Children from three years want a toy animal that answers them. We need an interactive triceratops toy robot that walks forward and backward, calls, repeats what it hears and reacts to a hand on its forehead. A child should also be able to turn its head and set its tail. It is used indoors on hard floors and low rugs, among lint and crumbs, by children who pull and twist whatever they can grip.

The buyer is a plastic-toy maker with its own lines. Its machines make one colour at a time, and the animal is brown and cream. Its assembly staff use hand drivers and simple nests, so nothing may need measuring or adjusting on the line. The toy sells at a modest price, and works cost matters more than tricks: steering and remote control are not wanted.

Parents change the cells at home. Children must not be able to reach them without a tool.

| Need | Target or limit |
|---|---|
| Volume | 100,000 a year |
| Size | at most 190 long, 115 wide, 200 mm high |
| Mass with cells | at most 350 g |
| Supply | 4.5 V from three AAA cells (LR03, up to 10.5 x 44.5 mm) |
| Walking speed on a hard floor | at least 35 mm/s, both ways |
| Head turn by hand | at least 25 degrees each way |
| Pull on a horn, the tail or a leg (EN 71-1) | 90 N |
| Sideways force on a foot (ISO 8124-1) | 70 N |
| Gaps between moving limbs | if a 5 mm rod enters, a 12 mm rod must too |
| Works cost without cells | at most 7 US dollars |

The designer's answer:

**What the child does to it**

Walking is a light load. The hard cases are a child's hands: 90 N on anything that can be gripped, 70 N sideways on a foot, and legs held fast while the motor runs. The finger-gap rule limits the stride. The cost aim allows one motor without an encoder, so all four legs hang on one gear train and moves are timed.

**Walking both ways on four level feet**

A leg carried on a crank and steered by a guide pin is the obvious walker. With left and right half a turn apart, even a 2 mm throw puts one side 4 mm higher than the other, and a tall head sways with it. Instead, each leg swings on a fixed hip, and a crank pin, turning about an axis 12.5 mm below the hip, works in a slot of the leg. The splay of 1.5 degrees leaves only 0.5 mm of difference across the 65 mm track.

Swinging feet need grip in one direction. One-way rollers would do that cheaply, but would only ever walk forward. So the crank pin also works a brake. On its lower arc it pushes a tappet, whose spring presses a pad on the roller; on the upper arc the roller is free. One diagonal pair holds while the other rolls, and reversing the motor reverses the walk.

The throw of 2 mm swings a leg by asin(2/12.5) = 9.2 degrees. The feet of one side then stay about 13 mm apart. A throw of 2.5 mm would leave about 9 mm and trap a finger. Stride is 4 x 61.8 x 2/12.5, about 39.5 mm a turn.

The drag spring (0.35 mm wire, seven coils, about 0.3 N/mm) gives 1.2 N at 10 mm and 1.9 N at 7.85 mm. The pad's grip on the soft roller must be tested.

**One motor, 103 to 1**

A 130-size motor gives about 0.7 mN m at 6,600 rpm. Through 3 x 3.9 x 4.4 x 2 = 103 it turns the cranks at 64 rpm, so the toy walks at 39.5 x 64/60 = 42 mm/s. With an estimated 62 % passed by the gears, the cranks get 0.7 x 103 x 0.62 = 45 mN m. Walking should ask for about 20.

Laid across the trunk, motor, shaft and tabs would take 37 of some 45 mm inside, leaving little for box walls and wires. It lies lengthwise, and a crown gear turns the corner. Three idlers join the two crank shafts; both turn the same way and keep step. The ABS gearbox is closed but for a notch for the motor's leads and small gaps round the crank shafts, and keeps most lint out. Gears are moulded acetal of module 0.5, which runs on steel pins and ABS posts with little grease.

A held leg must not strip teeth. A toothed clutch sits before the idlers. Its spring presses with 0.67 N/mm x 5.5 mm = 3.7 N, and the dogs slip at about 60 mN m of the cranks. The controller also stops the motor after half a second of high current.

**Hips that take a sideways pull**

The trunk's hip post is 13 mm at its root, round a bore of about 8.5 mm. With 70 N acting 49 mm below the hip, the moment is 3.4 N m and the nominal stress 3,430/176 = 19 MPa. Flexing of the flank may bring the peak to about 35 MPa, close to what ABS bears, so a deep frame inside the flank spreads the moment. Pulled at its lower edge, 66 mm down, the foot would bring that peak to 47 MPa, more than ABS bears; the frame's relief is still to be worked out. A lug stops a forced leg at 9.6 degrees.

**A skin in two colours**

At 100,000 a year, moulded ABS suits the skin, with walls of 1.8 mm on the head and 2 mm on the trunk. One colour per shot means that horns, beak and trunk are cream pieces beside brown ones. These joints also carry the pull: the nose horn and eyes enter from inside and bear on 1.2 mm flanges, and each brow horn has a screw from within. An off-centre key lets a brow horn fit only its own side. The tail is TPE, with a flange trapped behind the rump; its tight stem holds the setting.

The trunk is split down the middle, so that it closes sideways over gearbox, battery tray and tail. Shells are drafted, and hidden rims take most gates.

**A head full of electronics**

Gearbox, cranks and cells fill most of the trunk. The 48 x 36 mm board sits in the back of the head with the speaker and microphone, so the microphone's weak signal stays away from the motor. A copper foil inside the forehead senses the hand. Five wires for supply, switch and motor pass the neck's 11 mm bore with slack. A lug limits the turn to 30 degrees each way, which also protects the wires. A 2 mm foam washer squeezed to 1.4 mm holds the head where it is set.

The head overhangs the front feet, so the three cells lie low in the belly. Their door has two tabs and a captive M2.5 screw in a brass insert. A 0.75 A resettable fuse covers the 0.4 A of walking and calling.

Bought parts include the motor, speaker, microphone, switch, fuse, pins and 22 tapping screws.

**Assembly without measuring**

The crank shafts have a flat. In the gearbox nest both flats face moulded marks while the idlers go in, and each crank then fits in one position only. The gearbox, tray, switch and tail go into the left trunk half, and the right half closes on them. Collar, washer and head follow. Legs go on next, with the cranks in any position, because the pin's nose pushes the tappet back. Rear hip plugs, cells and door come last.

Only the cells are meant for the parent. The rear hip screws are under glued plugs, which look clean but make those legs hard to replace.

**Check against the brief**

- Volume, 100,000: not shown; moulded parts and keyed assembly suit it. Mould cavities to be worked out, line rate to be tested.
- Size: met, about 167 x 101 x 177 mm, and about 103 mm wide with the head turned.
- Mass: estimated at 280 g; to be weighed.
- Supply: met, three LR03 cells, 4.5 V, behind a door that opens with a screwdriver.
- Speed: 42 mm/s by calculation without slip; to be tested both ways, on low rugs and on worn cells.
- Head turn: met, 30 degrees each way.
- Calls, repeating, touch: speaker, microphone and foil are placed; the board's circuit and program are still to come.
- 90 N pull: to be tested. The nose horn's flange sees about 2 MPa in shear; the soft tail flange, only 1.3 mm wide, is the doubtful one: its hollow stem needs a stiff plug, not in the model yet.
- 70 N on a foot: to be tested; the hip root has little reserve, and must grow unless the frame is shown to relieve it.
- Finger gaps: about 13 mm between the feet of one side; other gaps to be gauged. That of about 6 mm between head and back must close below 5 mm if the head counts as a limb.
- Cost: not costed; to be priced before release. One motor, no encoder and one board serve it.

Other weak spots are the clutch, which friction may shift between about 53 and 68 mN m, and the brake pads, which wear and depend on clean rollers. The controller's limit of 0.35 A must come below the 0.33 A of the lightest clutch; pad life is to be worked out.

design.py (build123d, millimetres) builds the pieces and their assembly, and ends with product, the parts list, where each made piece names the folder of its shop programs. Part 1 of 3:

FILE: design.py
import math
from bisect import bisect
from functools import cache
from itertools import accumulate

from build123d import *

# +x is the toy's left, and it faces -y.

DRAFT, LEAD = 0.6, 0.5  # on ribs, bosses and bores; the lead-in of pegs and holes
WALL, TRUNK_WALL = 1.8, 2

# Trunk: sections that fan from the collar round the chest to the root of the tail.
# Each row: top y, top z, bottom y, bottom z, half width, depth of the lower part, fullness above, fullness below.
COLLAR_Y, COLLAR_Z, COLLAR_TILT, THROAT_D = -30, 84.3, 10, 42
TAIL_Y, TAIL_Z, TAIL_RISE, TAIL_D = 52, 73.5, 42, 22
TRUNK_ROWS = [
    (-7.2, 86.8, -54.3, 73, 23.6, 23, 2.2, 2.05),
    (-5, 86, -55, 62, 24.2, 23.5, 2.6, 2.1),
    (-2.5, 85.5, -49.5, 50.5, 24.3, 23.5, 3, 2.15),
    (0, 85.2, -37, 42, 24.3, 23, 3.1, 2.35),
    (4, 85, -19, 38.5, 24.3, 22.5, 3, 2.7),
    (11, 85, 3, 38, 24.3, 22.5, 2.95, 2.9),
    (21, 85, 22, 38, 24.3, 22.5, 2.9, 2.9),
    (31, 84.8, 38, 39.8, 24.2, 22, 2.75, 2.7),
    (38, 83.8, 51.5, 45.5, 22, 20, 2.4, 2.3),
    (42, 82.7, 58.5, 55.5, 17.3, 16, 2.2, 2.1),
]

# Face. Each row: y, half width, chin z, crown z, z of the widest line, fullness above, fullness below.
NECK_Y, SNOUT_Z = -28, 115
FACE_ROWS = [
    (NECK_Y, 31.6, 92.2, 162, 123, 2.55, 3),
    (-37, 30.8, 92.5, 161.6, 121, 2.55, 2.95),
    (-47, 28.4, 93, 160.3, 119, 2.55, 2.85),
    (-57, 24.8, 94, 156.5, 118, 2.45, 2.7),
    (-66, 21.6, 95.3, 150, 117, 2.35, 2.5),
    (-74, 19, 96.9, 143, 117, 2.35, 2.45),
    (-81, 15.8, 99, 136.5, 116.5, 2.4, 2.4),
    (-86, 12, 101.5, 131, 116, 2.3, 2.3),
    (-89.3, 7, 106, 124.5, 115, 2.1, 2.1),
    (-90.4, 3.4, 110.6, 119.6, SNOUT_Z, 2, 2),
    (-90.7, 0.8, 114, 116, SNOUT_Z, 2, 2),
]
EYE_AT, EYE_LOOK, EYE_W, EYE_H = (25.2, -45.3, 134.2), (0.88, -0.41, 0.24), 21, 24
# Swellings and hollows of the face: height, half width, path.
FORMS = [
    (2.8, 3.8, [(19.5, -57, 143.5), (21, -52, 148), (23, -45, 150), (26, -38, 148.5)]),  # brow
    (1.9, 5.5, [(16.5, -58, 146), (18.5, -53, 150.5)]),  # root of the horn
    (1.2, 5, [(23.5, -58, 120), (27.5, -47, 117.5), (30, -38, 118.5)]),  # cheek
    (1.1, 4, [(11.5, -77, 131), (12, -70, 139.5), (14.5, -62, 145)]),  # edge of the nose's bridge
    (-1.6, 6, [(20, -62, 132), (21, -58, 134)]),  # hollow before the eye
    (-1.1, 1.5, [(17, -72, 108), (19.5, -63, 106.5), (22.5, -55, 106), (26, -46, 108.5), (28, -41, 111)]),  # mouth
    (-1.3, 2, [(27.8, -39.5, 112), (26, -38.5, 106)]),  # corner of the mouth
]
NOSTRIL_AT, NOSTRIL_D, NOSTRIL_H = (16.3, -70, 129.5), 9.8, 2.9
BROW_HORN_AT, BROW_HORN_WAY, BROW_HORN_D, BROW_HORN_L = (15, -46.3, 155.3), (0.33, -0.4, 0.85), 15.5, 14.5
NOSE_HORN_AT, NOSE_HORN_WAY, NOSE_HORN_D, NOSE_HORN_L = (0, -80, 135), (0, -0.68, 0.73), 13.5, 10.5

# Frill, and the back of the head behind it. Rows as for the face.
FRILL_Y, SKULL_Y = -4, 10.5
FRILL_ROWS = [
    (NECK_Y, 30.5, 92.4, 161.3, 123, 2.5, 3),
    (-22, 34, 92.1, 164.2, 125.5, 2.6, 2.85),
    (-16, 38.2, 91.9, 167.9, 128.5, 2.65, 2.68),
    (-11, 41.1, 91.7, 171, 131, 2.58, 2.54),
    (-8, 42, 91.6, 171.9, 132, 2.55, 2.52),
    (FRILL_Y, 42.4, 91.5, 172.3, 132.5, 2.55, 2.52),
]
SKULL_ROWS = [
    FRILL_ROWS[-1],
    (-1.5, 41.4, 92.2, 171.3, 132.5, 2.55, 2.48),
    (0.5, 38.3, 94.2, 168.4, 132, 2.45, 2.3),
    (2.5, 32.5, 97.5, 164.5, 131, 2.3, 2.2),
    (6.5, 27.5, 100.5, 160.5, 130.5, 2.2, 2.2),
    (9.5, 22.5, 103.5, 156.5, 130, 2.2, 2.2),
    (SKULL_Y, 18.5, 106, 153.5, 130, 2.2, 2.2),
]
RIDGES = ((0, 0.27, 0.425, 0.76), (0, 0.275, 0.48, 0.745))  # shares of the half outline from the crown, at root and rim
FACET_DEPTH, FACET_END, RIM_SCALLOP, FACET_STEPS = 4.2, 0.72, 0.8, 6  # FACET_END: the share of the frill's length at which each hollow turns up into the rolled rim
KNOB_D, KNOB_FRONT = 9, 6.5
BEAK_TOP, BEAK_BEND, BEAK_CORNER = (-93, 125.3), (-80, 118.5), (-71, 108.5)  # y, z of its edge, seen from the side
BEAK_HOOK = 22  # the edge of the upper beak falls toward its tip
LIP_RADII = (15.5, 12, 13.7)
BEAK_PEGS, BEAK_PEG_D = [(-7, 116), (7, 116)], 3.2
NOSTRIL_PIT, NOSTRIL_PIT_D = (17.7, -71, 130.3), 6
HORN_SHANK, EYE_SHANK, EYE_DOME, EYE_R, FLANGE = 1.6, 2, 2.2, 30, 1.2  # the nose horn and the eyes are put in from inside, until their flanges lie on flat seats
HORN_BOSS_D, HORN_FOOT, HORN_SEAT, HORN_SEAT_D, HORN_STOCK = 4.4, 0.5, -1.2, 5.2, 6  # each brow horn is keyed, and screwed from inside
HORN_KEY_W, HORN_KEY_L, HORN_KEY_ASIDE, HORN_GATE_ROOM = 1.6, 4.3, 1.2, 1.05  # the key stands off centre, so that a horn fits its own side only

# Tail: circles along its axis. Each row: distance from the rump, how far its middle hangs below the axis, radius.
TAIL_ROWS = [(0, 0, 11), (4.5, 2.2, 9.6), (9.5, 4, 8), (17.5, 5, 5.4), (24, 4, 3.5), (27, 3.1, 2.6), (28.6, 2.6, 1.7), (29.3, 2.4, 0.7)]
TAIL_STEM_D, TAIL_FLANGE_D, TAIL_FOOT, TAIL_CORE_D, TAIL_CORE_L, TAIL_CORE_LEAN = 15, 17.6, -3.9, 11.4, 27, 8

# Neck: a post on the trunk, round which the head closes. It leans back by the draft of the head's floor
NECK_Z, NECK_LEAN, NECK_D, NECK_BORE, NECK_FLANGE_D, NECK_TURN = 93, 0.7, 16, 11, 22, 30
NECK_FLANGE_T, NECK_LUG_L, NECK_LUG_W, NECK_STOP_T, NECK_GAP = 2.9, 16.5, 9, 2, 1.4
NECK_RIB_T, NECK_RIB_L, NECK_RIB_X = 1.4, 18, NECK_FLANGE_D / 2 + 0.8
NECK_WASHER_D, NECK_WASHER_SLIT, FOAM_T = 26, 3, 2
COLLAR_D, COLLAR_TOP_D, COLLAR_TOP_Z, COLLAR_TOP_TILT = 45, 39.8, 90.2, 5
COLLAR_KEY_W, COLLAR_KEY_H, GLUE_GAP = 4, 4.5, 0.08

# Tapping screws 2.3 x 8 and their bosses
SCREW_D, SCREW_L, SCREW_HEAD_D, HIP_HEAD_D, PILOT_L = 2.3, 8, 4.4, 6.2, 9
PILOT_D, CLEAR_D, BOSS_D, SUNK_D, TUBE_D, SPIGOT_D, SEAT = 1.9, 2.6, 4.6, 5, 7.4, 4.5, 1.8
HEAD_SCREWS = [(0, 156), (-22.5, 107), (22.5, 107)]  # x, z
TRUNK_SCREWS = [(-17, 86.2, 9), (-41, 86.7, 9), (-43.3, 54.8, 9), (47, 55.5, 9)]  # y, z, depth of the pilot

# Legs. Outline: radius, height over the floor.
TRACK, HIP_Y, STANCE, LEG_L = 65, 31.9, 1.5, 61.8  # LEG_L: hip to roller axle
ROLLER_D, ROLLER_W, AXLE_L = 14, 7, 14
HIP_Z = LEG_L * math.cos(math.radians(STANCE)) + ROLLER_D / 2
THIGH = [(0, 78.5), (6, 76.9), (10, 72.6), (11.2, 67), (11.1, 60), (11.1, 54), (12.2, 47.5), (13.9, 39), (13.2, 34), (11, 30.3)]
FOOT = [THIGH[-1], (15.5, 25.7), (17.8, 19.5), (18, 14), (16.5, 9.5), (11.3, 7.4)]
SKIRT = [FOOT[-1], (9.2, 4.6), (6, 2.9)]
LEG_FLAT, LEG_FLAT_R = 7.2, 23  # the thigh is flat where it lies against the trunk
FOOT_SCREW = 48.8  # below the hip
HIP_HOLE_D, HIP_SEAT, PLUG_SEAT = 7, 5.8, 8.2
HIP_ROOT_D, HIP_JOURNAL_D, HIP_TIP_D, HIP_BORE, HIP_BORE_END, HIP_BLEND, PLAY = 13, 9.4, 4.6, 8.4, 31.4, 0.9, 0.25
HIP_PAD = [(7.7, 0), (6.6, 12.5), (4.3, 17.2)]  # radius, depth below the hip
HIP_FRAME_X, HIP_FRAME_R, HIP_FRAME_T = 15.5, 7.2, 1.4  # a deep wall round hip and crank carries the post's moment to back and belly

# Walking: a crank below each hip swings the leg by a slot, and brakes its roller through the lower half of each turn
CRANK_DROP, CRANK_R, CRANK_ROOT_D, CRANK_PIN_D, CRANK_D, CRANK_FLANGE_D = 12.5, 2, 4.6, 3.5, 9, 11  # the pin's root runs in the slot, its tip on the tappet
CRANK_IN, CRANK_SHOULDER, CRANK_NOSE, CRANK_GATE_FLAT, SHAFT_D, SHAFT_FLAT, SHAFT_L = 13.2, 18.5, 3.2, 4.9, 3, 2.55, 45
SWING = math.degrees(math.asin(CRANK_R / CRANK_DROP))  # the feet of one side stay 13 apart, more than the 12 mm finger rod of ISO 8124-1
STOP_R, STOP_D, STOP_ARC, STOP_H, STOP_AT = 19.3, 3.2, 4.5, 3, 9.6  # a lug of the trunk stops a forced leg before the crank's play is used up
FLANK_X = TRACK / 2 - LEG_FLAT - 0.5
ROD_D, ROD_FLANGE_D, ROD_FLANGE_T, TAPPET_L, TAPPET_RAMP, SPRING_GUIDE_D, SPRING_GUIDE_L = 4, 6.5, 1.2, 17.2, 30, 2.9, 4
LEG_WEBS, WEB_T, LEG_PINS, LEG_PIN_D = (21.9, 27.5, 42.4), 1.15, [(6.8, 10), (8, 27.5)], 3.2
DRAG_SPRING = dict(wire=0.35, outer=4.5, active_coils=7, free_length=14)
DRAG_LONG, PAD_W, PAD_T, PAD_HOOK, PAD_LIFT, PAD_WEAR = 10, 9.8, 3, 1.2, 0.5, 1.2
TAPPET_TOP = round(math.sqrt(CRANK_DROP**2 - CRANK_R**2) + CRANK_PIN_D / 2, 1)  # the pin meets it where the leg turns back
TAPPET_STROKE = CRANK_DROP + CRANK_R + CRANK_PIN_D / 2 - TAPPET_TOP
DRAG_SHORT = DRAG_LONG - TAPPET_STROKE
PAD_SEAT = TAPPET_TOP + TAPPET_L + DRAG_LONG
CRANK_Y, CRANK_Z = HIP_Y + CRANK_DROP * math.sin(math.radians(STANCE)), HIP_Z - CRANK_DROP * math.cos(math.radians(STANCE))

# Gearbox, 103 to 1. Its pieces are drawn with X to the rear, Y up and Z to the left, about the middle idler.
MODULE, SHIFT, BACKLASH = 0.5, 0.3, 0.1
MOTOR_TEETH, CROWN_TEETH, PINION_TEETH, SECOND_TEETH, WHEEL_TEETH, OUTPUT_TEETH = 8, 24, 10, 39, 44, 20
RATIO = CROWN_TEETH / MOTOR_TEETH * SECOND_TEETH * WHEEL_TEETH * OUTPUT_TEETH / PINION_TEETH**3
PIN_D, PIN_RUN, PIN_SLIP, PIN_PRESS, PIN_TIGHT, HUB_D, OUTPUT_HUB_D = 2, 2.15, 2.08, 1.94, 1.97, 4.4, 6
IDLER_POST_D, IDLER_HUB_D, PLATE_SLOT = 4.2, 6.6, 0.15
LONG_PIN, CROWN_PIN, PIN_FOOT, PIN_ROOM = 26, 16, -14, 0.7  # ISO 2338 pins, 0.5 longer or shorter: each is pressed in at its foot, and has room over its top
BOX_WALL, COVER_IN, PLATE_LOW, PLATE_T, MOTOR_FLATS = 1.4, -11, -6.8, 2, 15.1
PLATE_TOP = PLATE_LOW + PLATE_T
CASE_IN, MOTOR_X = PLATE_TOP + MOTOR_FLATS, PLATE_TOP + MOTOR_FLATS / 2
TRAIN, SECOND_WHEEL, CLUTCH_WHEEL, DISC_LOW, HUB_TOP = (-10.4, -7.4), (-4.3, -2.1), (1.5, 4.5), -1.3, 5  # levels of the gears
IDLER_PITCH = MODULE * WHEEL_TEETH
IDLER_Z = CRANK_Z + math.sqrt((MODULE * (WHEEL_TEETH + OUTPUT_TEETH) / 2) ** 2 - (CRANK_Y - IDLER_PITCH) ** 2)
IDLERS = [Vector(k * IDLER_PITCH, 0) for k in (-1, 0, 1)]
OUTPUTS = [Vector(k * CRANK_Y, CRANK_Z - IDLER_Z) for k in (-1, 1)]
CLUTCH_AT = IDLERS[0] + Vector(MODULE * ((PINION_TEETH + WHEEL_TEETH) / 2 + SHIFT), 0).rotate(Axis.Z, 173)
CROWN_AT = IDLERS[0] + Vector(MODULE * ((PINION_TEETH + SECOND_TEETH) / 2 + SHIFT), 0)
CROWN_PITCH = MOTOR_X - MODULE * (MOTOR_TEETH / 2 + SHIFT)
CROWN_TOOTH = [(5.9, 0.95, 0.36), (6.9, 1.3, 0.24)]  # radius, width at the root, width at the tip
MOTOR_FRONT, MOTOR_PINION_L, MOTOR_TAB_X = CROWN_AT.X + 13, 4.6, 6.6
CLUTCH_TEETH, CLUTCH_RADII, CLUTCH_H = 12, (3.8, 5.8), 1
CLUTCH_SPRING, CLUTCH_SEAT, CLUTCH_SPRING_L = dict(wire=0.5, outer=7.3, active_coils=3, free_length=10.5), 3, 5
CLUTCH_SLEEVE_D, CLUTCH_HUB_D, CLUTCH_CAP_D, CLUTCH_CAP_T, CLUTCH_CAP_FLOOR = 4, 6, 8.4, 1.2, 0.9
CLUTCH_TOP = CLUTCH_SEAT + CLUTCH_SPRING_L + CLUTCH_CAP_T
BOX_SCREWS = [(-11, 9.7), (-11, -9.7), (37.6, 0)]
BOX_PEG_L, LEAD_NOTCH_W, LEAD_NOTCH_TOP, LEAD_NOTCH_ANGLE = 2.6, 2.4, 5, 45
MOTOR_PAD_W, MOTOR_PAD_R, MOTOR_PAD_AT, MOTOR_PAD_ROOM = 10.5, 1, 10.8, 1.4

# Battery bay for three AAA cells (IEC LR03, 10.5 x 44.5 at most)
CELL_D, CELL_L, CELL_PITCH, CELL_Z = 10.3, 44.3, 11.2, 48.4
CONTACT_T, CONTACT_W, CONTACT_LOW, TAG_W, TAG_L = 0.4, 8.6, 45, 2, 3
DIMPLE_D, DIMPLE_H, LIP_STAND = 3.2, 0.6, 1.25  # the lips pass the dimples by less than the shortest plus pip, 0.8, so that only a reversed cell is held off
CELL_SPRING, CELL_SPRING_L = dict(wire=0.35, outer=5.5, active_coils=2, free_length=7), 2.5
BAY_X, BAY_Y, BAY_TOP, TRAY_WALL = CELL_PITCH + 5.5, (CELL_L + CELL_SPRING_L + DIMPLE_H) / 2 + CONTACT_T, CELL_Z + 5.3, 1.2
TRAY_RIM, TRAY_PEG_Y, TRAY_PEG_Z, TRAY_PEG_D, TRAY_PEG_X = (44, 47.4), 13, 51, 3, 20.4
DOOR_X, DOOR_Y, DOOR_TONGUE, DOOR_GAP = 16.8, 25.3, (6, 35), 0.2
DOOR_SCREW_Y, DOOR_SEAT_Z, DOOR_BOSS_Z, RETAINER_T, INSERT_Z, INSERT_D, INSERT_L = 30, 41.4, 42.8, 0.5, 44.2, 3.5, 4  # INSERT_D: the hole that a heat-set M2.5 insert asks for, d + 1
LEDGE_Z, LEDGE_X, LEDGE_FOOT_Z = DOOR_BOSS_Z + RETAINER_T, 9.2, 41.75
DOOR_TAB_X, DOOR_TAB_W, DOOR_TAB_L, DOOR_TAB_TOP, DOOR_RIB_Y = 4.6, 6, 2.2, 43.75, 12
FUSE_D, FUSE_T, FUSE_PITCH, FUSE_LEAD_D, FUSE_LEAD_L, FUSE_CHEEK = 6.9, 3, 5.1, 0.5, 7, 1.05
FUSE_AT = Vector(14.35, -15.5, BAY_TOP + TRAY_WALL + FUSE_D / 2 + 0.05)
WIRE_FORKS, WIRE_FORK_X, WIRE_Z = (-8, 19.5), 12.6, 77.4
SWITCH_Y, SWITCH_Z, SWITCH_TILT = 40.4, 46.8, 19

# Board, speaker and microphone, in the back of the head
BOARD_W, BOARD_H, BOARD_T, BOARD_Y, BOARD_Z, BOARD_HOLE_X, BOARD_HOLE_D, BOARD_R = 48, 36, 1.6, -3, 131, 20.5, 2.7, 3
SOCKETS = {"supply": (-11, -13, 3, 2), "motor": (-3, -13, 2, 2), "speaker": (16, 14.7, 2, 1.5), "microphone": (14.5, -14, 3, 1.5), "foil": (4, -14, 1, 0)}  # x, y, ways, pitch
PLUG_H, WIRE_D = 8, 0.9
SPEAKER_Z, SPEAKER_Y, GRILLE_PITCH, GRILLE_SLOTS = 135, SKULL_Y - WALL - 1, 3.4, (11, 17, 21, 22, 21, 17, 11)
MIC_Z, SLEEVE_D, SLEEVE_L, SLEEVE_FLOOR, MIC_HOLE_D = 112.5, 8, 4, 1, 1.5
FOIL_Y, FOIL_W, FOIL_T = (-71, -58.5), 22, 0.08


def eased(rows, count, calm=0):
    """Rows at even steps, on curves that pass through the given ones and never overshoot them; calm: passes of smoothing."""
    steps = [max(abs(v - u) for u, v in zip(a, b)) for a, b in zip(rows, rows[1:])]
    rates = [[(v - u) / h for u, v in zip(a, b)] for a, b, h in zip(rows, rows[1:], steps)]
    slopes = [rates[0], *([2 * p * q / (p + q) if p * q > 0 else 0 for p, q in zip(a, b)] for a, b in zip(rates, rates[1:])), rates[-1]]
    out = []
    for i in range(count):
        s, k = i * sum(steps) / (count - 1), 0
        while k < len(steps) - 1 and s > steps[k]:
            s, k = s - steps[k], k + 1
        t, h = s / steps[k], steps[k]
        out.append([(1 + 2 * t) * (1 - t) ** 2 * a + t * (1 - t) ** 2 * h * p + t * t * (3 - 2 * t) * b + t * t * (t - 1) * h * q for a, b, p, q in zip(rows[k], rows[k + 1], slopes[k], slopes[k + 1])])
    return calmed(out, calm)


def calmed(rows, passes):
    for _ in range(passes):
        rows = [rows[0], *([(a + b * 2 + c) / 4 for a, b, c in zip(*three)] for three in zip(rows, rows[1:], rows[2:])), rows[-1]]
    return rows


def half_oval(half, above, below, n_above, n_below, places, lean=0.0):
    """(across, up) on half an oval, at shares of its length from the top. n: 2 an ellipse, 3 full. lean: draft at top and bottom."""
    fine = []
    for k in range(401):
        s, c = math.sin(k * math.pi / 400), math.cos(k * math.pi / 400)
        high, n = (above, n_above) if c > 0 else (-below, n_below)
        r = (abs(s) ** n + abs(c) ** n) ** (-1 / n)
        fine.append((half * r * s, high * r * abs(c) * (1 - lean * r * s)))
    run = [0, *accumulate(math.dist(a, b) for a, b in zip(fine, fine[1:]))]
    spots = [(min(bisect(run, f * run[-1]), 400) - 1, f * run[-1]) for f in places]
    return [tuple(a + (b - a) * (s - run[i]) / (run[i + 1] - run[i]) for a, b in zip(fine[i], fine[i + 1])) for i, s in spots]


def shares(count):
    return [k / count for k in range(count + 1)]


def head_line(row, places):
    y, half, chin, crown, mid, n_above, n_below = row
    return [Vector(x, y, mid + z) for x, z in half_oval(half, crown - mid, mid - chin, n_above, n_below, places)]


def normals(net):
    """Outward directions on a net of half sections, which is mirrored about x = 0."""
    out = []
    for i, line in enumerate(net):
        before, after = net[max(i - 1, 0)], net[min(i + 1, len(net) - 1)]
        across = [Vector(1, 0, 0), *(b - a for a, b in zip(line, line[2:])), Vector(-1, 0, 0)]
        out.append([w.cross(b - a).normalized() for w, a, b in zip(across, before, after)])
    way = math.copysign(1, out[len(net) // 2][len(net[0]) // 2].X)
    return [[n * way for n in row] for row in out]


def inward(net, wall, first, last):
    """The net one wall further in, with its two end sections laid on the given planes."""
    net = [[p - n * wall for p, n in zip(*pair)] for pair in zip(net, normals(net))]
    net[0], net[-1] = ([p.project_to_plane(plane) for p in line] for line, plane in ((net[0], first), (net[-1], last)))
    return net


def fade(t):
    t = min(max(t, 0), 1)
    return 1 - t * t * (3 - 2 * t)


def beside(p, n, path):
    """The distance over the skin from p to a path."""
    best = math.inf
    for a, b in zip(path, path[1:]):
        off, way = [u - v for u, v in zip(p, a)], [u - v for u, v in zip(b, a)]
        t = min(max(sum(u * v for u, v in zip(off, way)) / sum(v * v for v in way), 0), 1)
        off = [u - v * t for u, v in zip(off, way)]
        best = min(best, sum(u * u for u in off) - 0.9 * sum(u * v for u, v in zip(off, n)) ** 2)
    return math.sqrt(best)


def at_y(y):
    return Plane((0, y, 0), x_dir=(1, 0, 0), z_dir=(0, 1, 0))


EYE_HOLE = Plane(EYE_AT, x_dir=(0, *EYE_LOOK[1:]), z_dir=(1, 0, 0))
EYE_TILT = Vector(EYE_LOOK).get_angle(EYE_HOLE.z_dir)
EYE = Plane(EYE_HOLE.location * Rot(0, EYE_TILT, 0))


def relief(p, n, wall):
    """How far the sculpted face stands off its plain form; seen from inside, each narrow hollow is wider by the wall."""
    high = sum(h * math.exp(-((beside(tuple(p), tuple(n), path) / (w + wall * (h < 0 and w < 3))) ** 2)) for h, w, path in FORMS)
    high += NOSTRIL_H * math.exp(-((2 * (p - Vector(NOSTRIL_AT)).cross(n).length / NOSTRIL_D) ** 4)) * (not wall and (p - Vector(NOSTRIL_AT)).length < NOSTRIL_D)
    q = p - EYE.origin
    socket = fade((2 * math.hypot(q.dot(EYE.x_dir) / EYE_W, q.dot(EYE.y_dir) / EYE_H) - 1) / 0.42) * (q.dot(EYE.z_dir) > -12)
    high += socket * (-q.dot(EYE.z_dir) / max(n.dot(EYE.z_dir), 0.5) - high)
    return high * (1 - fade((NECK_Y - p.Y) / 5))


def eye_seat(p, ray, depth):
    """A point of the inner wall."""
    q, off = EYE_HOLE.to_local_coords(p), (p - EYE.origin).dot(EYE.z_dir) + depth
    reach = math.hypot(q.X / (EYE_W * math.cos(math.radians(EYE_TILT)) / 2 + 2 * FLANGE), q.Y / (EYE_H / 2 + 2 * FLANGE))
    return p - ray * (fade((reach - 1) / 0.3) * off / max(ray.dot(EYE.z_dir), 0.5)) if off > -8 else p


@cache
def face_net(wall=0.0):
    """The face on rays about the snout's axis, from its rim to the tip of the nose. The room inside narrows along every ray, and so leaves its core."""
    axis = Vector(0, 0, SNOUT_Z)
    rays = [Vector(p.X, 0, p.Z - SNOUT_Z).normalized() for p in head_line(FACE_ROWS[3], shares(64))]
    plain = []
    for row in eased(FACE_ROWS, 60, 2):
        line = [(p.X, p.Z - SNOUT_Z) for p in head_line(row, shares(300))]
        turns, radii = [math.atan2(abs(x), z) for x, z in line], [math.hypot(x, z) for x, z in line]
        spots = [(min(bisect(turns, t), 300) - 1, t) for t in (math.atan2(abs(r.X), r.Z) for r in rays)]
        plain.append([axis + Vector(0, row[0], 0) + r * (radii[i] + (radii[i + 1] - radii[i]) * (t - turns[i]) / (turns[i + 1] - turns[i])) for r, (i, t) in zip(rays, spots)])

    def along_ray(n, r):
        flat = r * n.dot(r) + Vector(0, n.Y, 0)
        return flat / flat.dot(flat)

    def drawn(net, least):
        for before, line in zip(net, net[1:]):
            for j, r in enumerate(rays):
                line[j] -= r * max((line[j] - before[j]).dot(r) + (before[j].Y - line[j].Y) * math.tan(math.radians(least)), 0)
        return net

    net = [[p + r * (relief(p, n, wall) / max(n.dot(r), 0.6)) for p, n, r in zip(*pair, rays)] for pair in zip(plain, normals(plain))]
    if wall:
        net = calmed(drawn(net, 2), 2)
        ways = calmed([[along_ray(n, r) for n, r in zip(row, rays)] for row in normals(net)], 6)
        net = [[p - way * wall for p, way in zip(*pair)] for pair in zip(net, ways)]
        net[0], net[-1] = ([Vector(p.X, y, p.Z) for p in line] for line, y in ((net[0], NECK_Y + 0.5), (net[-1], FACE_ROWS[-1][0] + wall)))
        net = calmed(drawn(net, 2), 2)
        net = drawn([[eye_seat(p, r, (EYE_SHANK - 0.09) * wall / WALL) for p, r in zip(line, rays)] for line in net], 1.5)
    return net


def scalloped(row, marks, deep):
    """A half section of the frill, hollowed between its ridges."""
    marks = [*marks, 1]
    places = [a + (b - a) * k / FACET_STEPS for a, b in zip(marks, marks[1:]) for k in range(FACET_STEPS)] + [1]
    centre, hollowed = Vector(0, row[0], row[4]), (len(marks) - 2) * FACET_STEPS
    return [p - (p - centre).normalized() * (deep * abs(math.sin(math.pi * j / FACET_STEPS)) * (j < hollowed)) for j, p in enumerate(head_line(row, places))]


def frill_net(wall=0.0):
    net = []
    for row in eased(FRILL_ROWS, 22, 1):
        t = (row[0] - NECK_Y) / (FRILL_Y - NECK_Y)
        deep = RIM_SCALLOP * t + (FACET_DEPTH * t / 0.6 - RIM_SCALLOP * t) * fade((t - FACET_END) / 0.36 + 0.5)
        net.append(scalloped(row, [a + (b - a) * t for a, b in zip(*RIDGES)], deep))
    return inward(net, wall, at_y(NECK_Y - 0.5), at_y(FRILL_Y + 0.5)) if wall else net


def skull_net(wall=0.0):
    net = [scalloped(row, RIDGES[1], RIM_SCALLOP * fade((row[0] - FRILL_Y) / 6)) for row in eased(SKULL_ROWS, 20, 1)]
    return inward(net, wall, at_y(FRILL_Y - 0.5), at_y(SKULL_Y - wall)) if wall else net


THROAT = Plane(Location((0, COLLAR_Y, COLLAR_Z), (COLLAR_TILT, 0, 0)))
RUMP = Plane(Location((0, TAIL_Y, TAIL_Z), (TAIL_RISE - 90, 0, 0)))


@cache
def trunk_net(wall=0.0):
    ends = [(*tuple(plane.origin + plane.y_dir * way * d / 2)[1:], *tuple(plane.origin - plane.y_dir * way * d / 2)[1:], d / 2, d / 2, 2, 2) for plane, way, d in ((THROAT, 1, THROAT_D), (RUMP, -1, TAIL_D))]
    net = []
    for y1, z1, y0, z0, half, below, n_above, n_below in eased([ends[0], *TRUNK_ROWS, ends[1]], 30, 2):
        up = Vector(0, y1 - y0, z1 - z0)
        net.append([Vector(x, y0, z0) + up.normalized() * (below + z) for x, z in half_oval(half, up.length - below, below, n_above, n_below, shares(20), 0.02)])
    return inward(net, wall, THROAT.offset(-wall / 2), RUMP.offset(-wall)) if wall else net


def flipped(p):
    return Vector(-p.X, p.Y, p.Z)


def curve(points, ways=None):
    return Edge.make_spline(list(points), ways, parameters=list(range(len(points))), scale=False)


def smooth_body(net):
    """A solid through a net of half sections and their mirror images, without a crease."""
    wires = []
    for line in net:
        ring = [*line[:0:-1], *map(flipped, line)]
        way = Vector(line[-2].X, 0, 0)
        wires.append(Wire([curve(ring, [way, way])]))
    return Solid.make_loft(wires)


def ridged_body(net):
    """The same, with a crease along each of the frill's ridges."""
    wires = []
    for line in net:
        facets = [line[k : k + FACET_STEPS + 1] for k in range(0, len(line) - 1, FACET_STEPS)]
        throat = [*facets[-1], *map(flipped, facets[-1][-2::-1])]
        wires.append(Wire([curve(points) for points in (*facets[:-1], throat, *([flipped(p) for p in facet[::-1]] for facet in facets[-2::-1]))]))
    return Solid.make_loft(wires)


@cache
def trunk_body(wall=0.0):
    """The left half of the trunk's skin; with a wall, the room inside it, which reaches past the seam."""
    lines = [[line[0] * 2 - line[1], *line, line[-1] * 2 - line[-2]] if wall else line for line in trunk_net(wall)]
    return Solid.make_loft([Wire([curve(line), Edge.make_line(line[-1], line[0])]) for line in lines])


LOW = (Align.CENTER, Align.CENTER, Align.MIN)
X, Y, Z = Vector(1, 0, 0), Vector(0, 1, 0), Vector(0, 0, 1)
NECK = Plane(Location((0, NECK_Y, NECK_Z), (-NECK_LEAN, 0, 0)))
COLLAR_TOP = Plane(Location((0, COLLAR_Y - 1, COLLAR_TOP_Z), (COLLAR_TOP_TILT, 0, 0)))
GEARBOX = Plane((0, 0, IDLER_Z), x_dir=Y, z_dir=X)
SWITCH = Plane(Location((0, SWITCH_Y, SWITCH_Z), (180 + SWITCH_TILT, 0, 0)) * Rot(0, 0, 90))
BOARD = Plane((0, BOARD_Y, BOARD_Z), x_dir=X, z_dir=-Y)
BROW_HORN, NOSE_HORN = Plane(BROW_HORN_AT, z_dir=BROW_HORN_WAY), Plane(NOSE_HORN_AT, z_dir=NOSE_HORN_WAY)


def post(at, way, d, length, draft=DRAFT):
    """A round of diameter d at its start, which narrows by the draft along its way (or widens, if that is negative)."""
    plane, lean = Plane(at, z_dir=way), length * math.tan(math.radians(draft))
    return Solid.make_cone(d / 2, d / 2 - lean, length, plane) if draft else Solid.make_cylinder(d / 2, length, plane)


def rib(plane, w, h, length, draft=DRAFT):
    """A block w x h on a plane, which narrows by the draft along the plane's normal."""
    lean = 2 * length * math.tan(math.radians(draft))
    return Solid.make_loft([Wire.make_rect(w, h, plane), Wire.make_rect(w - lean, h - lean, plane.offset(length))], ruled=True)


def stadium(plane, a, b, d, length, draft=DRAFT):
    """A rounded bar from a to b on a plane, drafted like a post."""
    with BuildSketch(plane) as outline:
        SlotCenterPoint((Vector(a) + Vector(b)) / 2, b, d)
    return Solid.extrude_taper(outline.sketch.face(), plane.z_dir * length, draft)


def turned(*points):
    """A solid of revolution about Z through (radius, height)."""
    return Solid.revolve(Face(Wire.make_polygon([(r, 0, z) for r, z in points])), 360, Axis.Z)


def peg(at, way, d, length, draft=DRAFT, lead=LEAD):
    """A post whose free end has a lead-in."""
    r = d / 2 - (length - lead) * math.tan(math.radians(draft))
    return turned((0, 0), (d / 2, 0), (r, length - lead), (r - lead, length), (0, length)).moved(Plane(at, z_dir=way).location)


def socket(at, way, d, depth, draft=DRAFT, lead=LEAD):
    """A hole whose mouth has a lead-in."""
    return turned((0, 0), (d / 2 + lead, 0), (d / 2, lead), (d / 2 - (depth - lead) * math.tan(math.radians(draft)), depth), (0, depth)).moved(Plane(at, z_dir=way).location)


def under(plane, height=0.0):
    return Solid.make_box(160, 160, 40, Plane(plane.from_local_coords((-80, -80, height - 40)), plane.x_dir, plane.z_dir))


def dome(rx, ry, rz):
    """Half an ellipsoid, which stands on XY."""
    arc = curve([Vector(rx * math.cos(t * math.pi / 2), 0, rz * math.sin(t * math.pi / 2)) for t in shares(6)], [Z * rz * math.pi / 12, X * -rx * math.pi / 12])
    half = Solid.revolve(Face(Wire([arc, Edge.make_line((0, 0, rz), (0, 0, 0)), Edge.make_line((0, 0, 0), (rx, 0, 0))])), 360, Axis.Z)
    return half if rx == ry else half.transform_geometry(Matrix([[1, 0, 0, 0], [0, ry / rx, 0, 0], [0, 0, 1, 0]]))


def oval(w, h, start, end, draft=0.0):
    """An elliptical prism along Z, which measures w x h at z = 0."""
    lean = math.tan(math.radians(draft))
    return Solid.make_loft([Wire(Edge.make_ellipse(w / 2 - z * lean, h / 2 - z * lean, Plane.XY.offset(z))) for z in (start, end)], ruled=True)


def both(shape):
    return [shape, shape.mirror(Plane.YZ)]


# Head


def beak_zone(grow=0.0):
    """All that lies before the beak's edge."""
    top, bend, (y, z) = BEAK_TOP, BEAK_BEND, BEAK_CORNER
    points = [(top[0], top[1] + grow * 1.05), (bend[0] + grow * 0.6, bend[1] + grow * 0.8), (y + grow, z + grow * 0.3), (y + grow, 60), (-130, 60), (-130, top[1] + 6)]
    points = [Vector(-60, *p) for p in points]
    return Solid.extrude(Face(Wire([Edge.make_three_point_arc(*points[:3]), *Wire.make_polygon(points[2:] + points[:1], close=False).edges()])), X * 120)


MOUTH = Plane(Location((0, *BEAK_CORNER), (BEAK_HOOK, 0, 0)))
LIP = Plane((0, *BEAK_CORNER), x_dir=-Z, z_dir=-Y)


@cache
def face_body(wall=0.0):
    return smooth_body(face_net(wall))


def eye_prism(grow, start=-15, end=15, draft=0.8):
    """The eye's outline, drawn out along the axis of its hole."""
    return oval(EYE_W * math.cos(math.radians(EYE_TILT)) + 2 * grow, EYE_H + 2 * grow, start, end, draft)


def eye_hole(shy=0.0):
    return eye_prism(0.12 - shy, -9, 10, 0).moved(EYE_HOLE.location)


HORN_KEY = Vector(HORN_KEY_ASIDE, 0), Vector(HORN_KEY_ASIDE, HORN_KEY_L - HORN_KEY_W / 2)  # the ends of the key beside a brow horn's boss, in the horn's own axes
HORN_FLARE = Vector(BROW_HORN.x_dir.Z, BROW_HORN.y_dir.Z) / BROW_HORN.z_dir.Z / 2


def horn_socket():
    """The keyed recess for a brow horn's boss, and the slot for its screw, which also clears the horn's gate. They flare, so that the horn enters along its axis and the mould's pin leaves upward."""
    slot = Vector(), HORN_FLARE.normalized() * HORN_GATE_ROOM
    with BuildPart() as recess:
        for floor, deep, d, ends in ((HORN_FOOT, 2.8, HORN_BOSS_D + 0.15, None), (HORN_FOOT, 2.8, HORN_KEY_W + 0.1, HORN_KEY), (HORN_SEAT, 3.6, CLEAR_D, slot)):
            for rise in (0, deep):
                wide = d + 2 * rise * (HORN_FLARE.length + 0.02)
                with BuildSketch(Plane(HORN_FLARE * rise + Z * (floor + rise))):
                    if ends:
                        SlotCenterPoint((ends[0] + ends[1]) / 2, ends[1], wide)
                    else:
                        Circle(wide / 2)
            loft(ruled=True)
    return recess.part.moved(BROW_HORN.location)


def nose_hole():
    return post(NOSE_HORN.origin - NOSE_HORN.z_dir * 6.5, NOSE_HORN.z_dir, NOSE_HORN_D + 0.2, 14, 0)


def neck_hole():
    return post(NECK.origin - NECK.z_dir * 3, NECK.z_dir, NECK_D + 2 * PLAY, 6, 0)


NECK_STOP_X = NECK_LUG_W / 2 * math.cos(math.radians(NECK_TURN)) + NECK_LUG_L * math.sin(math.radians(NECK_TURN))


def make_face_shell(shy=0.0):
    """shy: how much smaller the toolmaker grinds the pins for the eyes and nostrils."""
    with BuildPart() as room:
        add(face_body(WALL))
        add([under(NECK, WALL), beak_zone(WALL)], mode=Mode.SUBTRACT)
        add([post((x, NECK_Y + 1, z), -Y, BOSS_D, 45, -DRAFT) for x, z in HEAD_SCREWS], mode=Mode.SUBTRACT)
        add(rib(Plane((0, NECK_Y - 0.5, HEAD_SCREWS[0][1] + 4), x_dir=X, z_dir=-Y), 1.1, 6, 25, -DRAFT), mode=Mode.SUBTRACT)
        add(both(rib(Plane((NECK_STOP_X + NECK_STOP_T / 2 + 0.07, NECK_Y - 6.5, NECK_Z + WALL + 1), x_dir=X, z_dir=-Y), NECK_STOP_T, 4.4, 28, -DRAFT)), mode=Mode.SUBTRACT)  # stops of the neck
        add(both(post(BROW_HORN.offset(HORN_SEAT).origin, BROW_HORN.z_dir, HORN_SEAT_D, 2.6, -69)), mode=Mode.SUBTRACT)  # seats of the horns' screws
        add(under(Plane(NOSE_HORN.from_local_coords((NOSE_HORN_D / 2 + FLANGE + 0.6, 0, -HORN_SHANK)), z_dir=Y)) - under(NOSE_HORN, -HORN_SHANK), mode=Mode.SUBTRACT)  # seat of the nose horn
    with BuildPart() as face:
        add(face_body())
        add([under(NECK), beak_zone()], mode=Mode.SUBTRACT)
        add(room.part, mode=Mode.SUBTRACT)
        add([*both(eye_hole(shy)), *both(horn_socket()), nose_hole(), neck_hole()], mode=Mode.SUBTRACT)
        add(both(dome(NOSTRIL_PIT_D / 2 - shy, NOSTRIL_PIT_D / 2 - shy, 4.5).moved(Plane(Vector(NOSTRIL_PIT) + X * 4.5, x_dir=Y, z_dir=-X).location)), mode=Mode.SUBTRACT)
        add([post((x, -84, z), Y, BEAK_PEG_D + 0.15, 13, 0) for x, z in BEAK_PEGS], mode=Mode.SUBTRACT)
        add([post((x, NECK_Y, z), Y, SPIGOT_D, WALL + 0.7, 0) for x, z in HEAD_SCREWS])
        add([post((x, NECK_Y + WALL + 0.7, z), -Y, PILOT_D, 2 * PILOT_L) for x, z in HEAD_SCREWS], mode=Mode.SUBTRACT)
    return face.part


def beak_room(wall):
    rx, ry, rz = LIP_RADII
    floor = post((0, BEAK_CORNER[0] + 2, BEAK_CORNER[1] + 24 + wall), -Y, 56, 25)
    return (face_body(wall) & floor).fuse(dome(rz - wall - 0.4, rx - wall, ry - wall + 0.2).moved(LIP.offset(-0.2).location))


def make_beak():
    rx, ry, rz = LIP_RADII
    with BuildPart() as beak:
        add(face_body())
        add(under(MOUTH), mode=Mode.SUBTRACT)
        add(dome(rz, rx, ry + 0.5).moved(LIP.offset(-0.5).location))
        add(beak_zone(), mode=Mode.INTERSECT)
        add(beak_room(WALL), mode=Mode.SUBTRACT)
        add([post((x, -90, z), Y, BEAK_PEG_D + 0.05, 16.5) & face_body(WALL / 2) for x, z in BEAK_PEGS])
    return beak.part


def knobs(way, wall=0.0):
    """The halves of the frill's seven knobs that lie before (way -1) or behind its rim."""
    rim = frill_net()[-1][:-1:FACET_STEPS]
    r, long = KNOB_D / 2 - wall, (KNOB_FRONT if way < 0 else KNOB_D / 2) - wall
    return [dome(r, r, long).moved(Plane(p, x_dir=(Vector(0, p.Y, FRILL_ROWS[-1][4]) - p).normalized().rotate(Axis.Y, 25), z_dir=Y * way).location) for p in [*rim, *map(flipped, rim[1:])]]


def frill_room(wall):
    with BuildPart() as room:
        add(ridged_body(frill_net(wall)))
        add(knobs(-1, wall))
        add(under(NECK, wall), mode=Mode.SUBTRACT)
    return room.part


def make_frill():
    with BuildPart() as bulkhead:  # it carries the three screws past its window
        with BuildSketch(at_y(NECK_Y - 1)):
            with Locations((0, -130)):
                Rectangle(100, 100)
            with Locations((0, -127)):
                RectangleRounded(36, 46, 14, mode=Mode.SUBTRACT)
            with Locations((0, -NECK_Z)):
                Rectangle(2 * NECK_RIB_X, 40, mode=Mode.SUBTRACT)
        extrude(amount=WALL + 1)
        add(both(rib(Plane((NECK_RIB_X + NECK_RIB_T / 2 + 0.2, NECK_Y + WALL, NECK_Z + WALL + 1), x_dir=X, z_dir=Y), NECK_RIB_T, 8, NECK_RIB_L)))  # they stiffen the floor beside the neck's flange
    with BuildPart() as frill:
        add(ridged_body(frill_net()))
        add(knobs(-1))
        add(under(NECK), mode=Mode.SUBTRACT)
        add(frill_room(WALL) - bulkhead.part, mode=Mode.SUBTRACT)
        add([neck_hole(), *(post((x, NECK_Y, z), Y, SPIGOT_D + 0.2, WALL, 0) for x, z in HEAD_SCREWS)], mode=Mode.SUBTRACT)
    return frill.part


SKULL_FLOOR = Plane(Location(NECK.from_local_coords((0, FRILL_Y - NECK_Y, 0)), (2, 0, 0)))
HEAD_SCREW_Y = NECK_Y + WALL + 0.8 + 1.5


def skull_room(wall):
    with BuildPart() as room:
        add(ridged_body(skull_net(wall)))
        add(knobs(1, wall))
        add(under(SKULL_FLOOR, wall), mode=Mode.SUBTRACT)
    return room.part


def make_rear_head():
    inside = SKULL_Y - WALL
    with BuildPart() as room:
        add(skull_room(WALL))
        add([post((x, NECK_Y + WALL, z), Y, TUBE_D, 40, -0.5) for x, z in HEAD_SCREWS], mode=Mode.SUBTRACT)
        add(both(post((BOARD_HOLE_X, BOARD_Y, BOARD_Z), Y, BOSS_D, 14, -DRAFT)), mode=Mode.SUBTRACT)
        add([post((0, SPEAKER_Y - 2, SPEAKER_Z), Y, SPEAKER_D + 2.6, 4, -1), post((0, inside - SLEEVE_L, MIC_Z), Y, SLEEVE_D + 2.2, 5, -1)], mode=Mode.SUBTRACT)
    with BuildPart() as head:
        add(ridged_body(skull_net()))
        add(knobs(1))
        add(under(SKULL_FLOOR), mode=Mode.SUBTRACT)
        add(room.part, mode=Mode.SUBTRACT)
        add([post((x, NECK_Y + WALL, z), Y, TUBE_D, FRILL_Y - NECK_Y - WALL, -0.5) for x, z in HEAD_SCREWS])
        for x, z in HEAD_SCREWS:
            add([post((x, HEAD_SCREW_Y, z), Y, SUNK_D, 40, -0.5), post((x, NECK_Y, z), Y, CLEAR_D, 6, 0), post((x, NECK_Y + WALL, z), Y, SPIGOT_D + 0.2, 0.8, 0)], mode=Mode.SUBTRACT)
        add(both(post((BOARD_HOLE_X, BOARD_Y, BOARD_Z), Y, PILOT_D, PILOT_L + 2)), mode=Mode.SUBTRACT)
        add([post((0, SPEAKER_Y, SPEAKER_Z), -Y, SPEAKER_D + 0.3, 3, -1), post((0, inside, SPEAKER_Z), -Y, SPEAKER_D - 2 * SPEAKER_RIM, 2, -1)], mode=Mode.SUBTRACT)
        add([post((0, inside, MIC_Z), -Y, SLEEVE_D, 5, -0.5), post((0, inside - 1, MIC_Z), Y, MIC_HOLE_D, 4, 0)], mode=Mode.SUBTRACT)
        with BuildSketch(Plane((0, inside, SPEAKER_Z), x_dir=X, z_dir=Y)):
            for k, long in enumerate(GRILLE_SLOTS):
                with Locations(((k - (len(GRILLE_SLOTS) - 1) / 2) * GRILLE_PITCH, 0)):
                    SlotOverall(long, GRILLE_PITCH / 2, rotation=90)
        extrude(amount=WALL + 1, mode=Mode.SUBTRACT)
    return head.part


def horn_outline(d, long):
    """The curves of a hollow horn, from its base on the outside over its tip to its base on the inside."""
    r = d / 2
    return [
        Edge.make_spline([Vector(p) for p in ((r - 0.05, 0), (0.9 * r, 0.32 * long), (0.66 * r, 0.68 * long), (0.36 * r, 0.93 * long), (0, long))], [Y - X * 0.05, -X], scale=False),
        Edge.make_line((0, long), (0, long - 2.2)),
        Edge.make_spline([Vector(p) for p in ((0, long - 2.2), (0.66 * r - WALL, 0.62 * long), (0.9 * r - WALL, 0.28 * long), (r - WALL - 0.15, 0))], [X, X * 0.05 - Y], scale=False),
    ]


def make_brow_horn_left():
    r, foot = BROW_HORN_D / 2, -HORN_STOCK
    with BuildPart() as horn:
        with BuildSketch(Plane.XZ):
            with BuildLine():
                add(horn_outline(BROW_HORN_D, BROW_HORN_L))
                Polyline((r - WALL - 0.15, 0), (r - WALL, foot), (r + 0.05, foot), (r - 0.05, 0))
            make_face()
        revolve(axis=Axis.Z)
        add(BROW_HORN.to_local_coords(face_body()), mode=Mode.SUBTRACT)
        add([post((0, 0, HORN_FOOT), Z, HORN_BOSS_D, BROW_HORN_L - 2 - HORN_FOOT, -0.5), stadium(Plane.XY.offset(HORN_FOOT + 0.1), *HORN_KEY, HORN_KEY_W, BROW_HORN_L - 3.6, -0.5) & post((0, 0, 0), Z, BROW_HORN_D + 1, BROW_HORN_L, 24)])
        add(socket((0, 0, HORN_FOOT), Z, PILOT_D, PILOT_L + 1, lead=0.3), mode=Mode.SUBTRACT)
    return horn.part


def make_brow_horn_right():
    with BuildPart() as horn:
        add(make_brow_horn_left())
        mirror(about=Plane.YZ, mode=Mode.REPLACE)
    return horn.part


def make_nose_horn():
    r, foot = NOSE_HORN_D / 2, -HORN_SHANK - FLANGE
    with BuildPart() as horn:
        with BuildSketch(Plane.XZ):
            with BuildLine():
                add(horn_outline(NOSE_HORN_D, NOSE_HORN_L))
                Polyline((r - WALL - 0.15, 0), (r - WALL, foot), (r + FLANGE, foot), (r + FLANGE, -HORN_SHANK), (r, -HORN_SHANK), (r - 0.05, 0))
            make_face()
        revolve(axis=Axis.Z)
    return horn.part


def make_eye():
    look, foot = Plane(Rot(0, EYE_TILT, 0)), -EYE_SHANK - FLANGE
    ball = Plane(look.from_local_coords((0, 0, EYE_DOME - EYE_R)), x_dir=-look.z_dir, z_dir=Y)
    with BuildPart() as eye:
        add(eye_prism(0) & Solid.make_sphere(EYE_R, ball))
        add(eye_prism(FLANGE) & under(look, -EYE_SHANK))
        add([under(look, foot), eye_prism(-1.5) & Solid.make_sphere(EYE_R - WALL, ball)], mode=Mode.SUBTRACT)
    return eye.part


def make_touch_foil():
    """Self-adhesive copper foil, as it lies pressed into the forehead."""
    net = face_net(WALL)
    rows = [(line, ways) for line, ways in zip(net, normals(net)) if FOIL_Y[0] <= line[0].Y <= FOIL_Y[1]]
    count = sum(p.X <= FOIL_W / 2 for p in rows[len(rows) // 2][0][: len(net[0]) // 3])
    wires = []
    for line, ways in rows:
        sides = [[Vector(p.X, line[0].Y, p.Z) - Vector(n.X, 0, n.Z) * (gap / (1 - n.Y**2)) + Vector(n.X, 0, n.Z) * (n.Y * (p.Y - line[0].Y) / (1 - n.Y**2)) for p, n in zip(line[:count], ways)] for gap in (0.03, 0.03 + FOIL_T)]
        a, b = ([*map(flipped, side[:0:-1]), *side] for side in sides)
        wires.append(Wire([curve(a), Edge.make_line(a[-1], b[-1]), curve(b[::-1]), Edge.make_line(b[0], a[0])]))
    with BuildPart() as foil:
        add(Solid.make_loft(wires))
    return foil.part


def make_board():
    with BuildPart() as board:
        with BuildSketch():
            RectangleRounded(BOARD_W, BOARD_H, BOARD_R)
            with GridLocations(2 * BOARD_HOLE_X, 0, 2, 1):
                Circle(BOARD_HOLE_D / 2, mode=Mode.SUBTRACT)
        extrude(amount=BOARD_T)
    return board.part


def make_microphone_sleeve():
    with BuildPart() as sleeve:  # a little larger than its socket, and smaller than the capsule
        Cylinder(SLEEVE_D / 2 + 0.1, SLEEVE_L, align=LOW)
        with Locations((0, 0, SLEEVE_FLOOR)):
            Cylinder(ELECTRET_MIC_D / 2 - 0.1, SLEEVE_L, align=LOW, mode=Mode.SUBTRACT)
        Hole(MIC_HOLE_D / 2 + 0.3)
    return sleeve.part


# Trunk


def throat_cone(grow=0.0, sunk=0.0):
    top = Plane(NECK.from_local_coords((0, COLLAR_Y - 1.2 - NECK_Y, 1)), NECK.x_dir, NECK.z_dir)
    return Solid.make_loft([Wire.make_circle((THROAT_D - 0.8 + grow) / 2, THROAT.offset(-sunk)), Wire.make_circle((THROAT_D - 8.6 + grow) / 2, top)], ruled=True)


def neck_stub(wall=0.0):
    """The cone inside the collar, with a slightly sloping top."""
    top = -NECK_GAP - wall
    return throat_cone(-2 * wall, 0.75 * wall) & turned((0, -20), (30, -20), (30, top - 0.65), (0, top + 0.35)).moved(NECK.location)


def hip_plane(end, x):
    """The plane across the left hip at that end, with the leg along -Y."""
    return Plane(Location((x, end * HIP_Y, HIP_Z), (end * STANCE, 0, 0)) * Plane((0, 0, 0), x_dir=Y, z_dir=X).location)


def hip_pads(wall=0.0):
    with BuildSketch() as outline:
        rounds = [(r - wall, -depth) for r, depth in HIP_PAD]
        for (r1, y1), (r2, y2) in zip(rounds, rounds[1:]):
            rise = (r2 - r1) / (y1 - y2)
            run = math.sqrt(1 - rise**2)
            Polygon((r1 * run, y1 + r1 * rise), (-r1 * run, y1 + r1 * rise), (-r2 * run, y2 + r2 * rise), (r2 * run, y2 + r2 * rise), align=None)
        for r, y in rounds:
            with Locations((0, y)):
                Circle(r)
    pad = Solid.extrude_taper(outline.sketch.face(), Z * (wall - 9.5), -3)
    return [pad.moved(hip_plane(end, FLANK_X - wall).location) for end in (-1, 1)]


def stop_arc(plane, d, half_angle, length, draft):
    """A round-ended arc below the hip: the trunk's lug, or its slot in the leg."""
    with BuildSketch() as outline:
        SlotArc(Edge.make_circle(STOP_R, start_angle=270 - half_angle, end_angle=270 + half_angle), d)
    return Solid.extrude_taper(outline.sketch.face(), Z * length, draft).moved(plane.location)

def hip_frame(end):
    plane = hip_plane(end, HIP_FRAME_X)
    with BuildPart() as frame:
        add(stadium(plane, (0, 0), (0, -CRANK_DROP), 2 * HIP_FRAME_R, FLANK_X - HIP_FRAME_X - 1, -DRAFT))
        add(rib(plane.shift_origin(plane.origin - plane.y_dir * 4), HIP_FRAME_T + 0.4, 46, FLANK_X - HIP_FRAME_X - 1, -DRAFT))
        add(stadium(plane, (0, 0), (0, -CRANK_DROP), 2 * (HIP_FRAME_R - HIP_FRAME_T) + 0.1, CRANK_SHOULDER + PLAY - HIP_FRAME_X, DRAFT), mode=Mode.SUBTRACT)
        add([post(plane.from_local_coords((k * (HIP_FRAME_R - 2.7), -CRANK_DROP / 2, 0)), X, 2.3, FLANK_X - TRUNK_WALL - HIP_FRAME_X) for k in (-1, 1)], mode=Mode.SUBTRACT)  # cored out
    return frame.part


def collar_key(grow=0.0):
    """It stands on the front of the neck's cone, half on each side of the seam."""
    half = rib(Plane(THROAT.from_local_coords((0, 2.2 - THROAT_D / 2, COLLAR_KEY_H / 2 - 0.4)), x_dir=Y.rotate(Axis.X, -3), z_dir=X), 2.6 + 2 * grow, COLLAR_KEY_H + 0.4 + 2 * grow, COLLAR_KEY_W / 2 + grow, 1)
    return half.fuse(half.mirror(Plane.YZ))


def wire_forks():
    """Slotted ribs that keep the leads together between gearbox and flank."""
    planes = [Plane((WIRE_FORK_X, y, WIRE_Z), x_dir=Y, z_dir=X) for y in WIRE_FORKS]
    return [rib(plane.shift_origin(plane.origin + Z * 2), 1.1, 10, 11, -DRAFT) - rib(plane, 3, 2.6, 4) for plane in planes]


def seam_strip(near, far, skip, x0, x1):
    """A strip along the back and one along the belly, from near to far under the skin."""
    net, strips = trunk_net(), []
    ways = normals(net)
    for j in (0, -1):
        a, b = ([line[j] - n[j] * depth + X * x0 for line, n in zip(net, ways)][skip + 4 * (j == 0) : -skip] for depth in (near, far))
        strips.append(Solid.extrude(Face(Wire([curve(a), Edge.make_line(a[-1], b[-1]), curve(b[::-1]), Edge.make_line(b[0], a[0])])), X * (x1 - x0)))
    return strips


def door_prism(grow=0.0, low=34):
    x, y, (tongue, end) = DOOR_X + grow, DOOR_Y + grow, DOOR_TONGUE
    half = [(0, -y), (x, 0.9 - y), (x, y - 0.6), (tongue + grow, y), (tongue + grow, end + grow - 0.35), (0, end + grow)]
    with BuildPart() as prism:
        with BuildSketch(Plane.XY.offset(low)) as outline:
            Polygon(*half, *[(-a, b) for a, b in half[-2:0:-1]], align=None)
            fillet([v for v in outline.vertices() if abs(v.X) > 1], 1.5)
        extrude(amount=TRAY_RIM[1] - low)
    return prism.part


def rump_draft(wall=0.0):
    """What the draft takes off the flat end that the tail stands on."""
    plane = Plane(RUMP.offset(-wall - 0.02).location * Rot(0, 0.8, 0))
    return post(plane.origin, plane.z_dir, TAIL_D + 8, 3, 0)


def switch_seat():
    """A channel from the seam to the wall, with a rib in it for the switch to lie against."""
    def across(along, deep):
        return Plane(SWITCH.from_local_coords((along, 1, deep)), x_dir=SWITCH.x_dir, z_dir=X)

    return rib(across(0, 2.2), SLIDE_SWITCH_L + 2.7, 6.8, 22, -DRAFT) - [rib(across(k * 2.45, 1.75), 3.7, 3.3, 22) for k in (-1, 1)]


TRUNK_PEG_X = CASE_IN + BOX_WALL, BOX_WALL - COVER_IN  # the faces of the gearbox, left and right


def trunk_half(boss_d, gearbox_x, ribs=()):
    """What the two halves share, drawn on the left."""
    tip, cranks, hips = TRACK / 2 + HIP_SEAT + 0.2, [(k * CRANK_Y, CRANK_Z) for k in (-1, 1)], [(k * HIP_Y, HIP_Z) for k in (-1, 1)]
    root, journal = HIP_ROOT_D / 2, HIP_JOURNAL_D / 2
    with BuildPart() as room:
        add([trunk_body(TRUNK_WALL), neck_stub(TRUNK_WALL), *hip_pads(TRUNK_WALL)])
        add([post((-1, y, z), X, boss_d, 26, -DRAFT) for y, z, deep in TRUNK_SCREWS], mode=Mode.SUBTRACT)
        add([hip_frame(-1), hip_frame(1), *ribs], mode=Mode.SUBTRACT)
        add([post((gearbox_x + 0.1, k * IDLER_PITCH, IDLER_Z), X, HUB_D + 2.6, 14, -DRAFT) for k in (-1, 1)], mode=Mode.SUBTRACT)
        add([post((BAY_X + TRAY_WALL + 0.2, k * TRAY_PEG_Y, TRAY_PEG_Z), X, TRAY_PEG_D + 2.6, 6, -1) for k in (-1, 1)], mode=Mode.SUBTRACT)
        add([switch_seat(), rump_draft(TRUNK_WALL)], mode=Mode.SUBTRACT)
        add([rib(Plane((-1, y, z + 3), x_dir=Y, z_dir=X), 3.4, 4, 22, -DRAFT) for y, z, deep in TRUNK_SCREWS[:2]], mode=Mode.SUBTRACT)
    with BuildPart() as neck:
        add([neck_stub(), collar_key()])
        with Locations(NECK):
            add(turned((0, -2), (NECK_D / 2, -2), (NECK_D / 2, WALL), (NECK_FLANGE_D / 2, WALL + 0.1), (NECK_FLANGE_D / 2, WALL + NECK_FLANGE_T), (0, WALL + NECK_FLANGE_T + 0.4)))
        lug = Plane(NECK.from_local_coords((0, -(NECK_LUG_L + NECK_D / 2) / 2, WALL + 0.25 + NECK_FLANGE_T / 2)), x_dir=NECK.y_dir, z_dir=X)
        add(rib(lug, NECK_LUG_L - NECK_D / 2 + 0.1, NECK_FLANGE_T - 0.5, NECK_LUG_W / 2, 0.7))
        split(bisect_by=Plane.YZ)
    with BuildPart() as half:
        add([trunk_body(), neck.part, *hip_pads()])
        add(rump_draft(), mode=Mode.SUBTRACT)
        for y, z in hips:
            with Locations(Plane((0, y, z), z_dir=X)):
                blend = [(root + HIP_BLEND * (1 - math.sin(t * math.pi / 2)), FLANK_X + HIP_BLEND * (1 - math.cos(t * math.pi / 2))) for t in shares(2)]
                add(turned((0, FLANK_X), *blend, (root - 0.08, FLANK_X + 4.7), (journal, FLANK_X + 8), (journal - 0.08, tip - 2.6), (journal - 0.6, tip - 2.1), (HIP_TIP_D / 2 + 0.03, tip - 2.1), (HIP_TIP_D / 2, tip - 0.3), (HIP_TIP_D / 2 - 0.3, tip), (0, tip)))
        for end in (-1, 1):
            lug = stop_arc(hip_plane(end, FLANK_X), STOP_D, STOP_ARC, STOP_H, DRAFT)
            add(lug.chamfer(LEAD, None, lug.faces().sort_by(Axis.X)[-1].edges()))
        add(room.part, mode=Mode.SUBTRACT)
        add([post(NECK.origin - NECK.z_dir * 4, NECK.z_dir, NECK_BORE, 10, 0), post(RUMP.origin - RUMP.z_dir * 3, RUMP.z_dir, TAIL_STEM_D, 4, 0)], mode=Mode.SUBTRACT)
        for y, z in hips:
            with Locations(Plane((0, y, z), z_dir=X)):
                add(turned((0, CRANK_SHOULDER), (HIP_BORE / 2 + 0.15, CRANK_SHOULDER), (HIP_BORE / 2, FLANK_X + 3), (2.4, HIP_BORE_END), (0, HIP_BORE_END)), mode=Mode.SUBTRACT)
        add([post((tip, y, z), -X, PILOT_D, PILOT_L) for y, z in hips], mode=Mode.SUBTRACT)
        add([socket((CRANK_SHOULDER + PLAY, y, z), X, CRANK_D + PLAY + 0.14, FLANK_X - CRANK_SHOULDER, 0.7, 0.35) for y, z in cranks], mode=Mode.SUBTRACT)
        add([post((CRANK_SHOULDER + PLAY, y, z), -X, CRANK_FLANGE_D + 0.5, 4, -DRAFT) for y, z in cranks], mode=Mode.SUBTRACT)
        add([socket((gearbox_x + 0.1, k * IDLER_PITCH, IDLER_Z), X, HUB_D + 0.2, 21.7 - gearbox_x) for k in (-1, 1)], mode=Mode.SUBTRACT)
        add([socket((BAY_X + TRAY_WALL + 0.2, k * TRAY_PEG_Y, TRAY_PEG_Z), X, TRAY_PEG_D + 0.2, TRAY_PEG_X + 0.1 - BAY_X - TRAY_WALL, 0) for k in (-1, 1)], mode=Mode.SUBTRACT)
    return half.part


def belly_cuts():
    """The opening for the door, and the switch's pocket with slots for its lever and its pins."""
    with BuildPart() as pocket:
        Box(SLIDE_SWITCH_L + 0.2, SLIDE_SWITCH_W + 0.2, SLIDE_SWITCH_H + 0.1, align=LOW)
        Box(SLIDE_SWITCH_LEVER_X + SLIDE_SWITCH_TRAVEL + 1, SLIDE_SWITCH_LEVER_Y + 1, 9, align=LOW)
        Box(6.6, 1.6, 4)
    return [door_prism(DOOR_GAP), pocket.part.moved(SWITCH.location)]


def make_trunk_left():
    with BuildPart() as half:
        add(trunk_half(BOSS_D, TRUNK_PEG_X[0], wire_forks()))
        add(seam_strip(1.05, TRUNK_WALL - 0.05, 3, 0, -1.2))  # tongue
        add([post((0, y, z), X, PILOT_D, deep) for y, z, deep in TRUNK_SCREWS], mode=Mode.SUBTRACT)
        add(belly_cuts(), mode=Mode.SUBTRACT)
    return half.part


def make_trunk_right():
    with BuildPart() as half:
        add(trunk_half(TUBE_D, TRUNK_PEG_X[1]))
        add(seam_strip(0.93, TRUNK_WALL + 0.4, 2, -1, 1.4), mode=Mode.SUBTRACT)  # rebate
        add([post((-1, y, z), X, CLEAR_D, 4, 0) for y, z, deep in TRUNK_SCREWS], mode=Mode.SUBTRACT)
        add([post((SEAT, y, z), X, SUNK_D, 26, -DRAFT) for y, z, deep in TRUNK_SCREWS], mode=Mode.SUBTRACT)
        add(belly_cuts(), mode=Mode.SUBTRACT)
        mirror(about=Plane.YZ, mode=Mode.REPLACE)
    return half.part


def make_collar():
    with BuildPart() as collar:  # keyed and cemented on the cone of the neck
        for plane in (THROAT, THROAT.offset(0.8)):
            with BuildSketch(plane):
                Circle(COLLAR_D / 2)
        with BuildSketch(COLLAR_TOP):
            Circle(COLLAR_TOP_D / 2)
        loft(ruled=True)
        add([throat_cone(2 * GLUE_GAP), collar_key(0.15)], mode=Mode.SUBTRACT)
    return collar.part
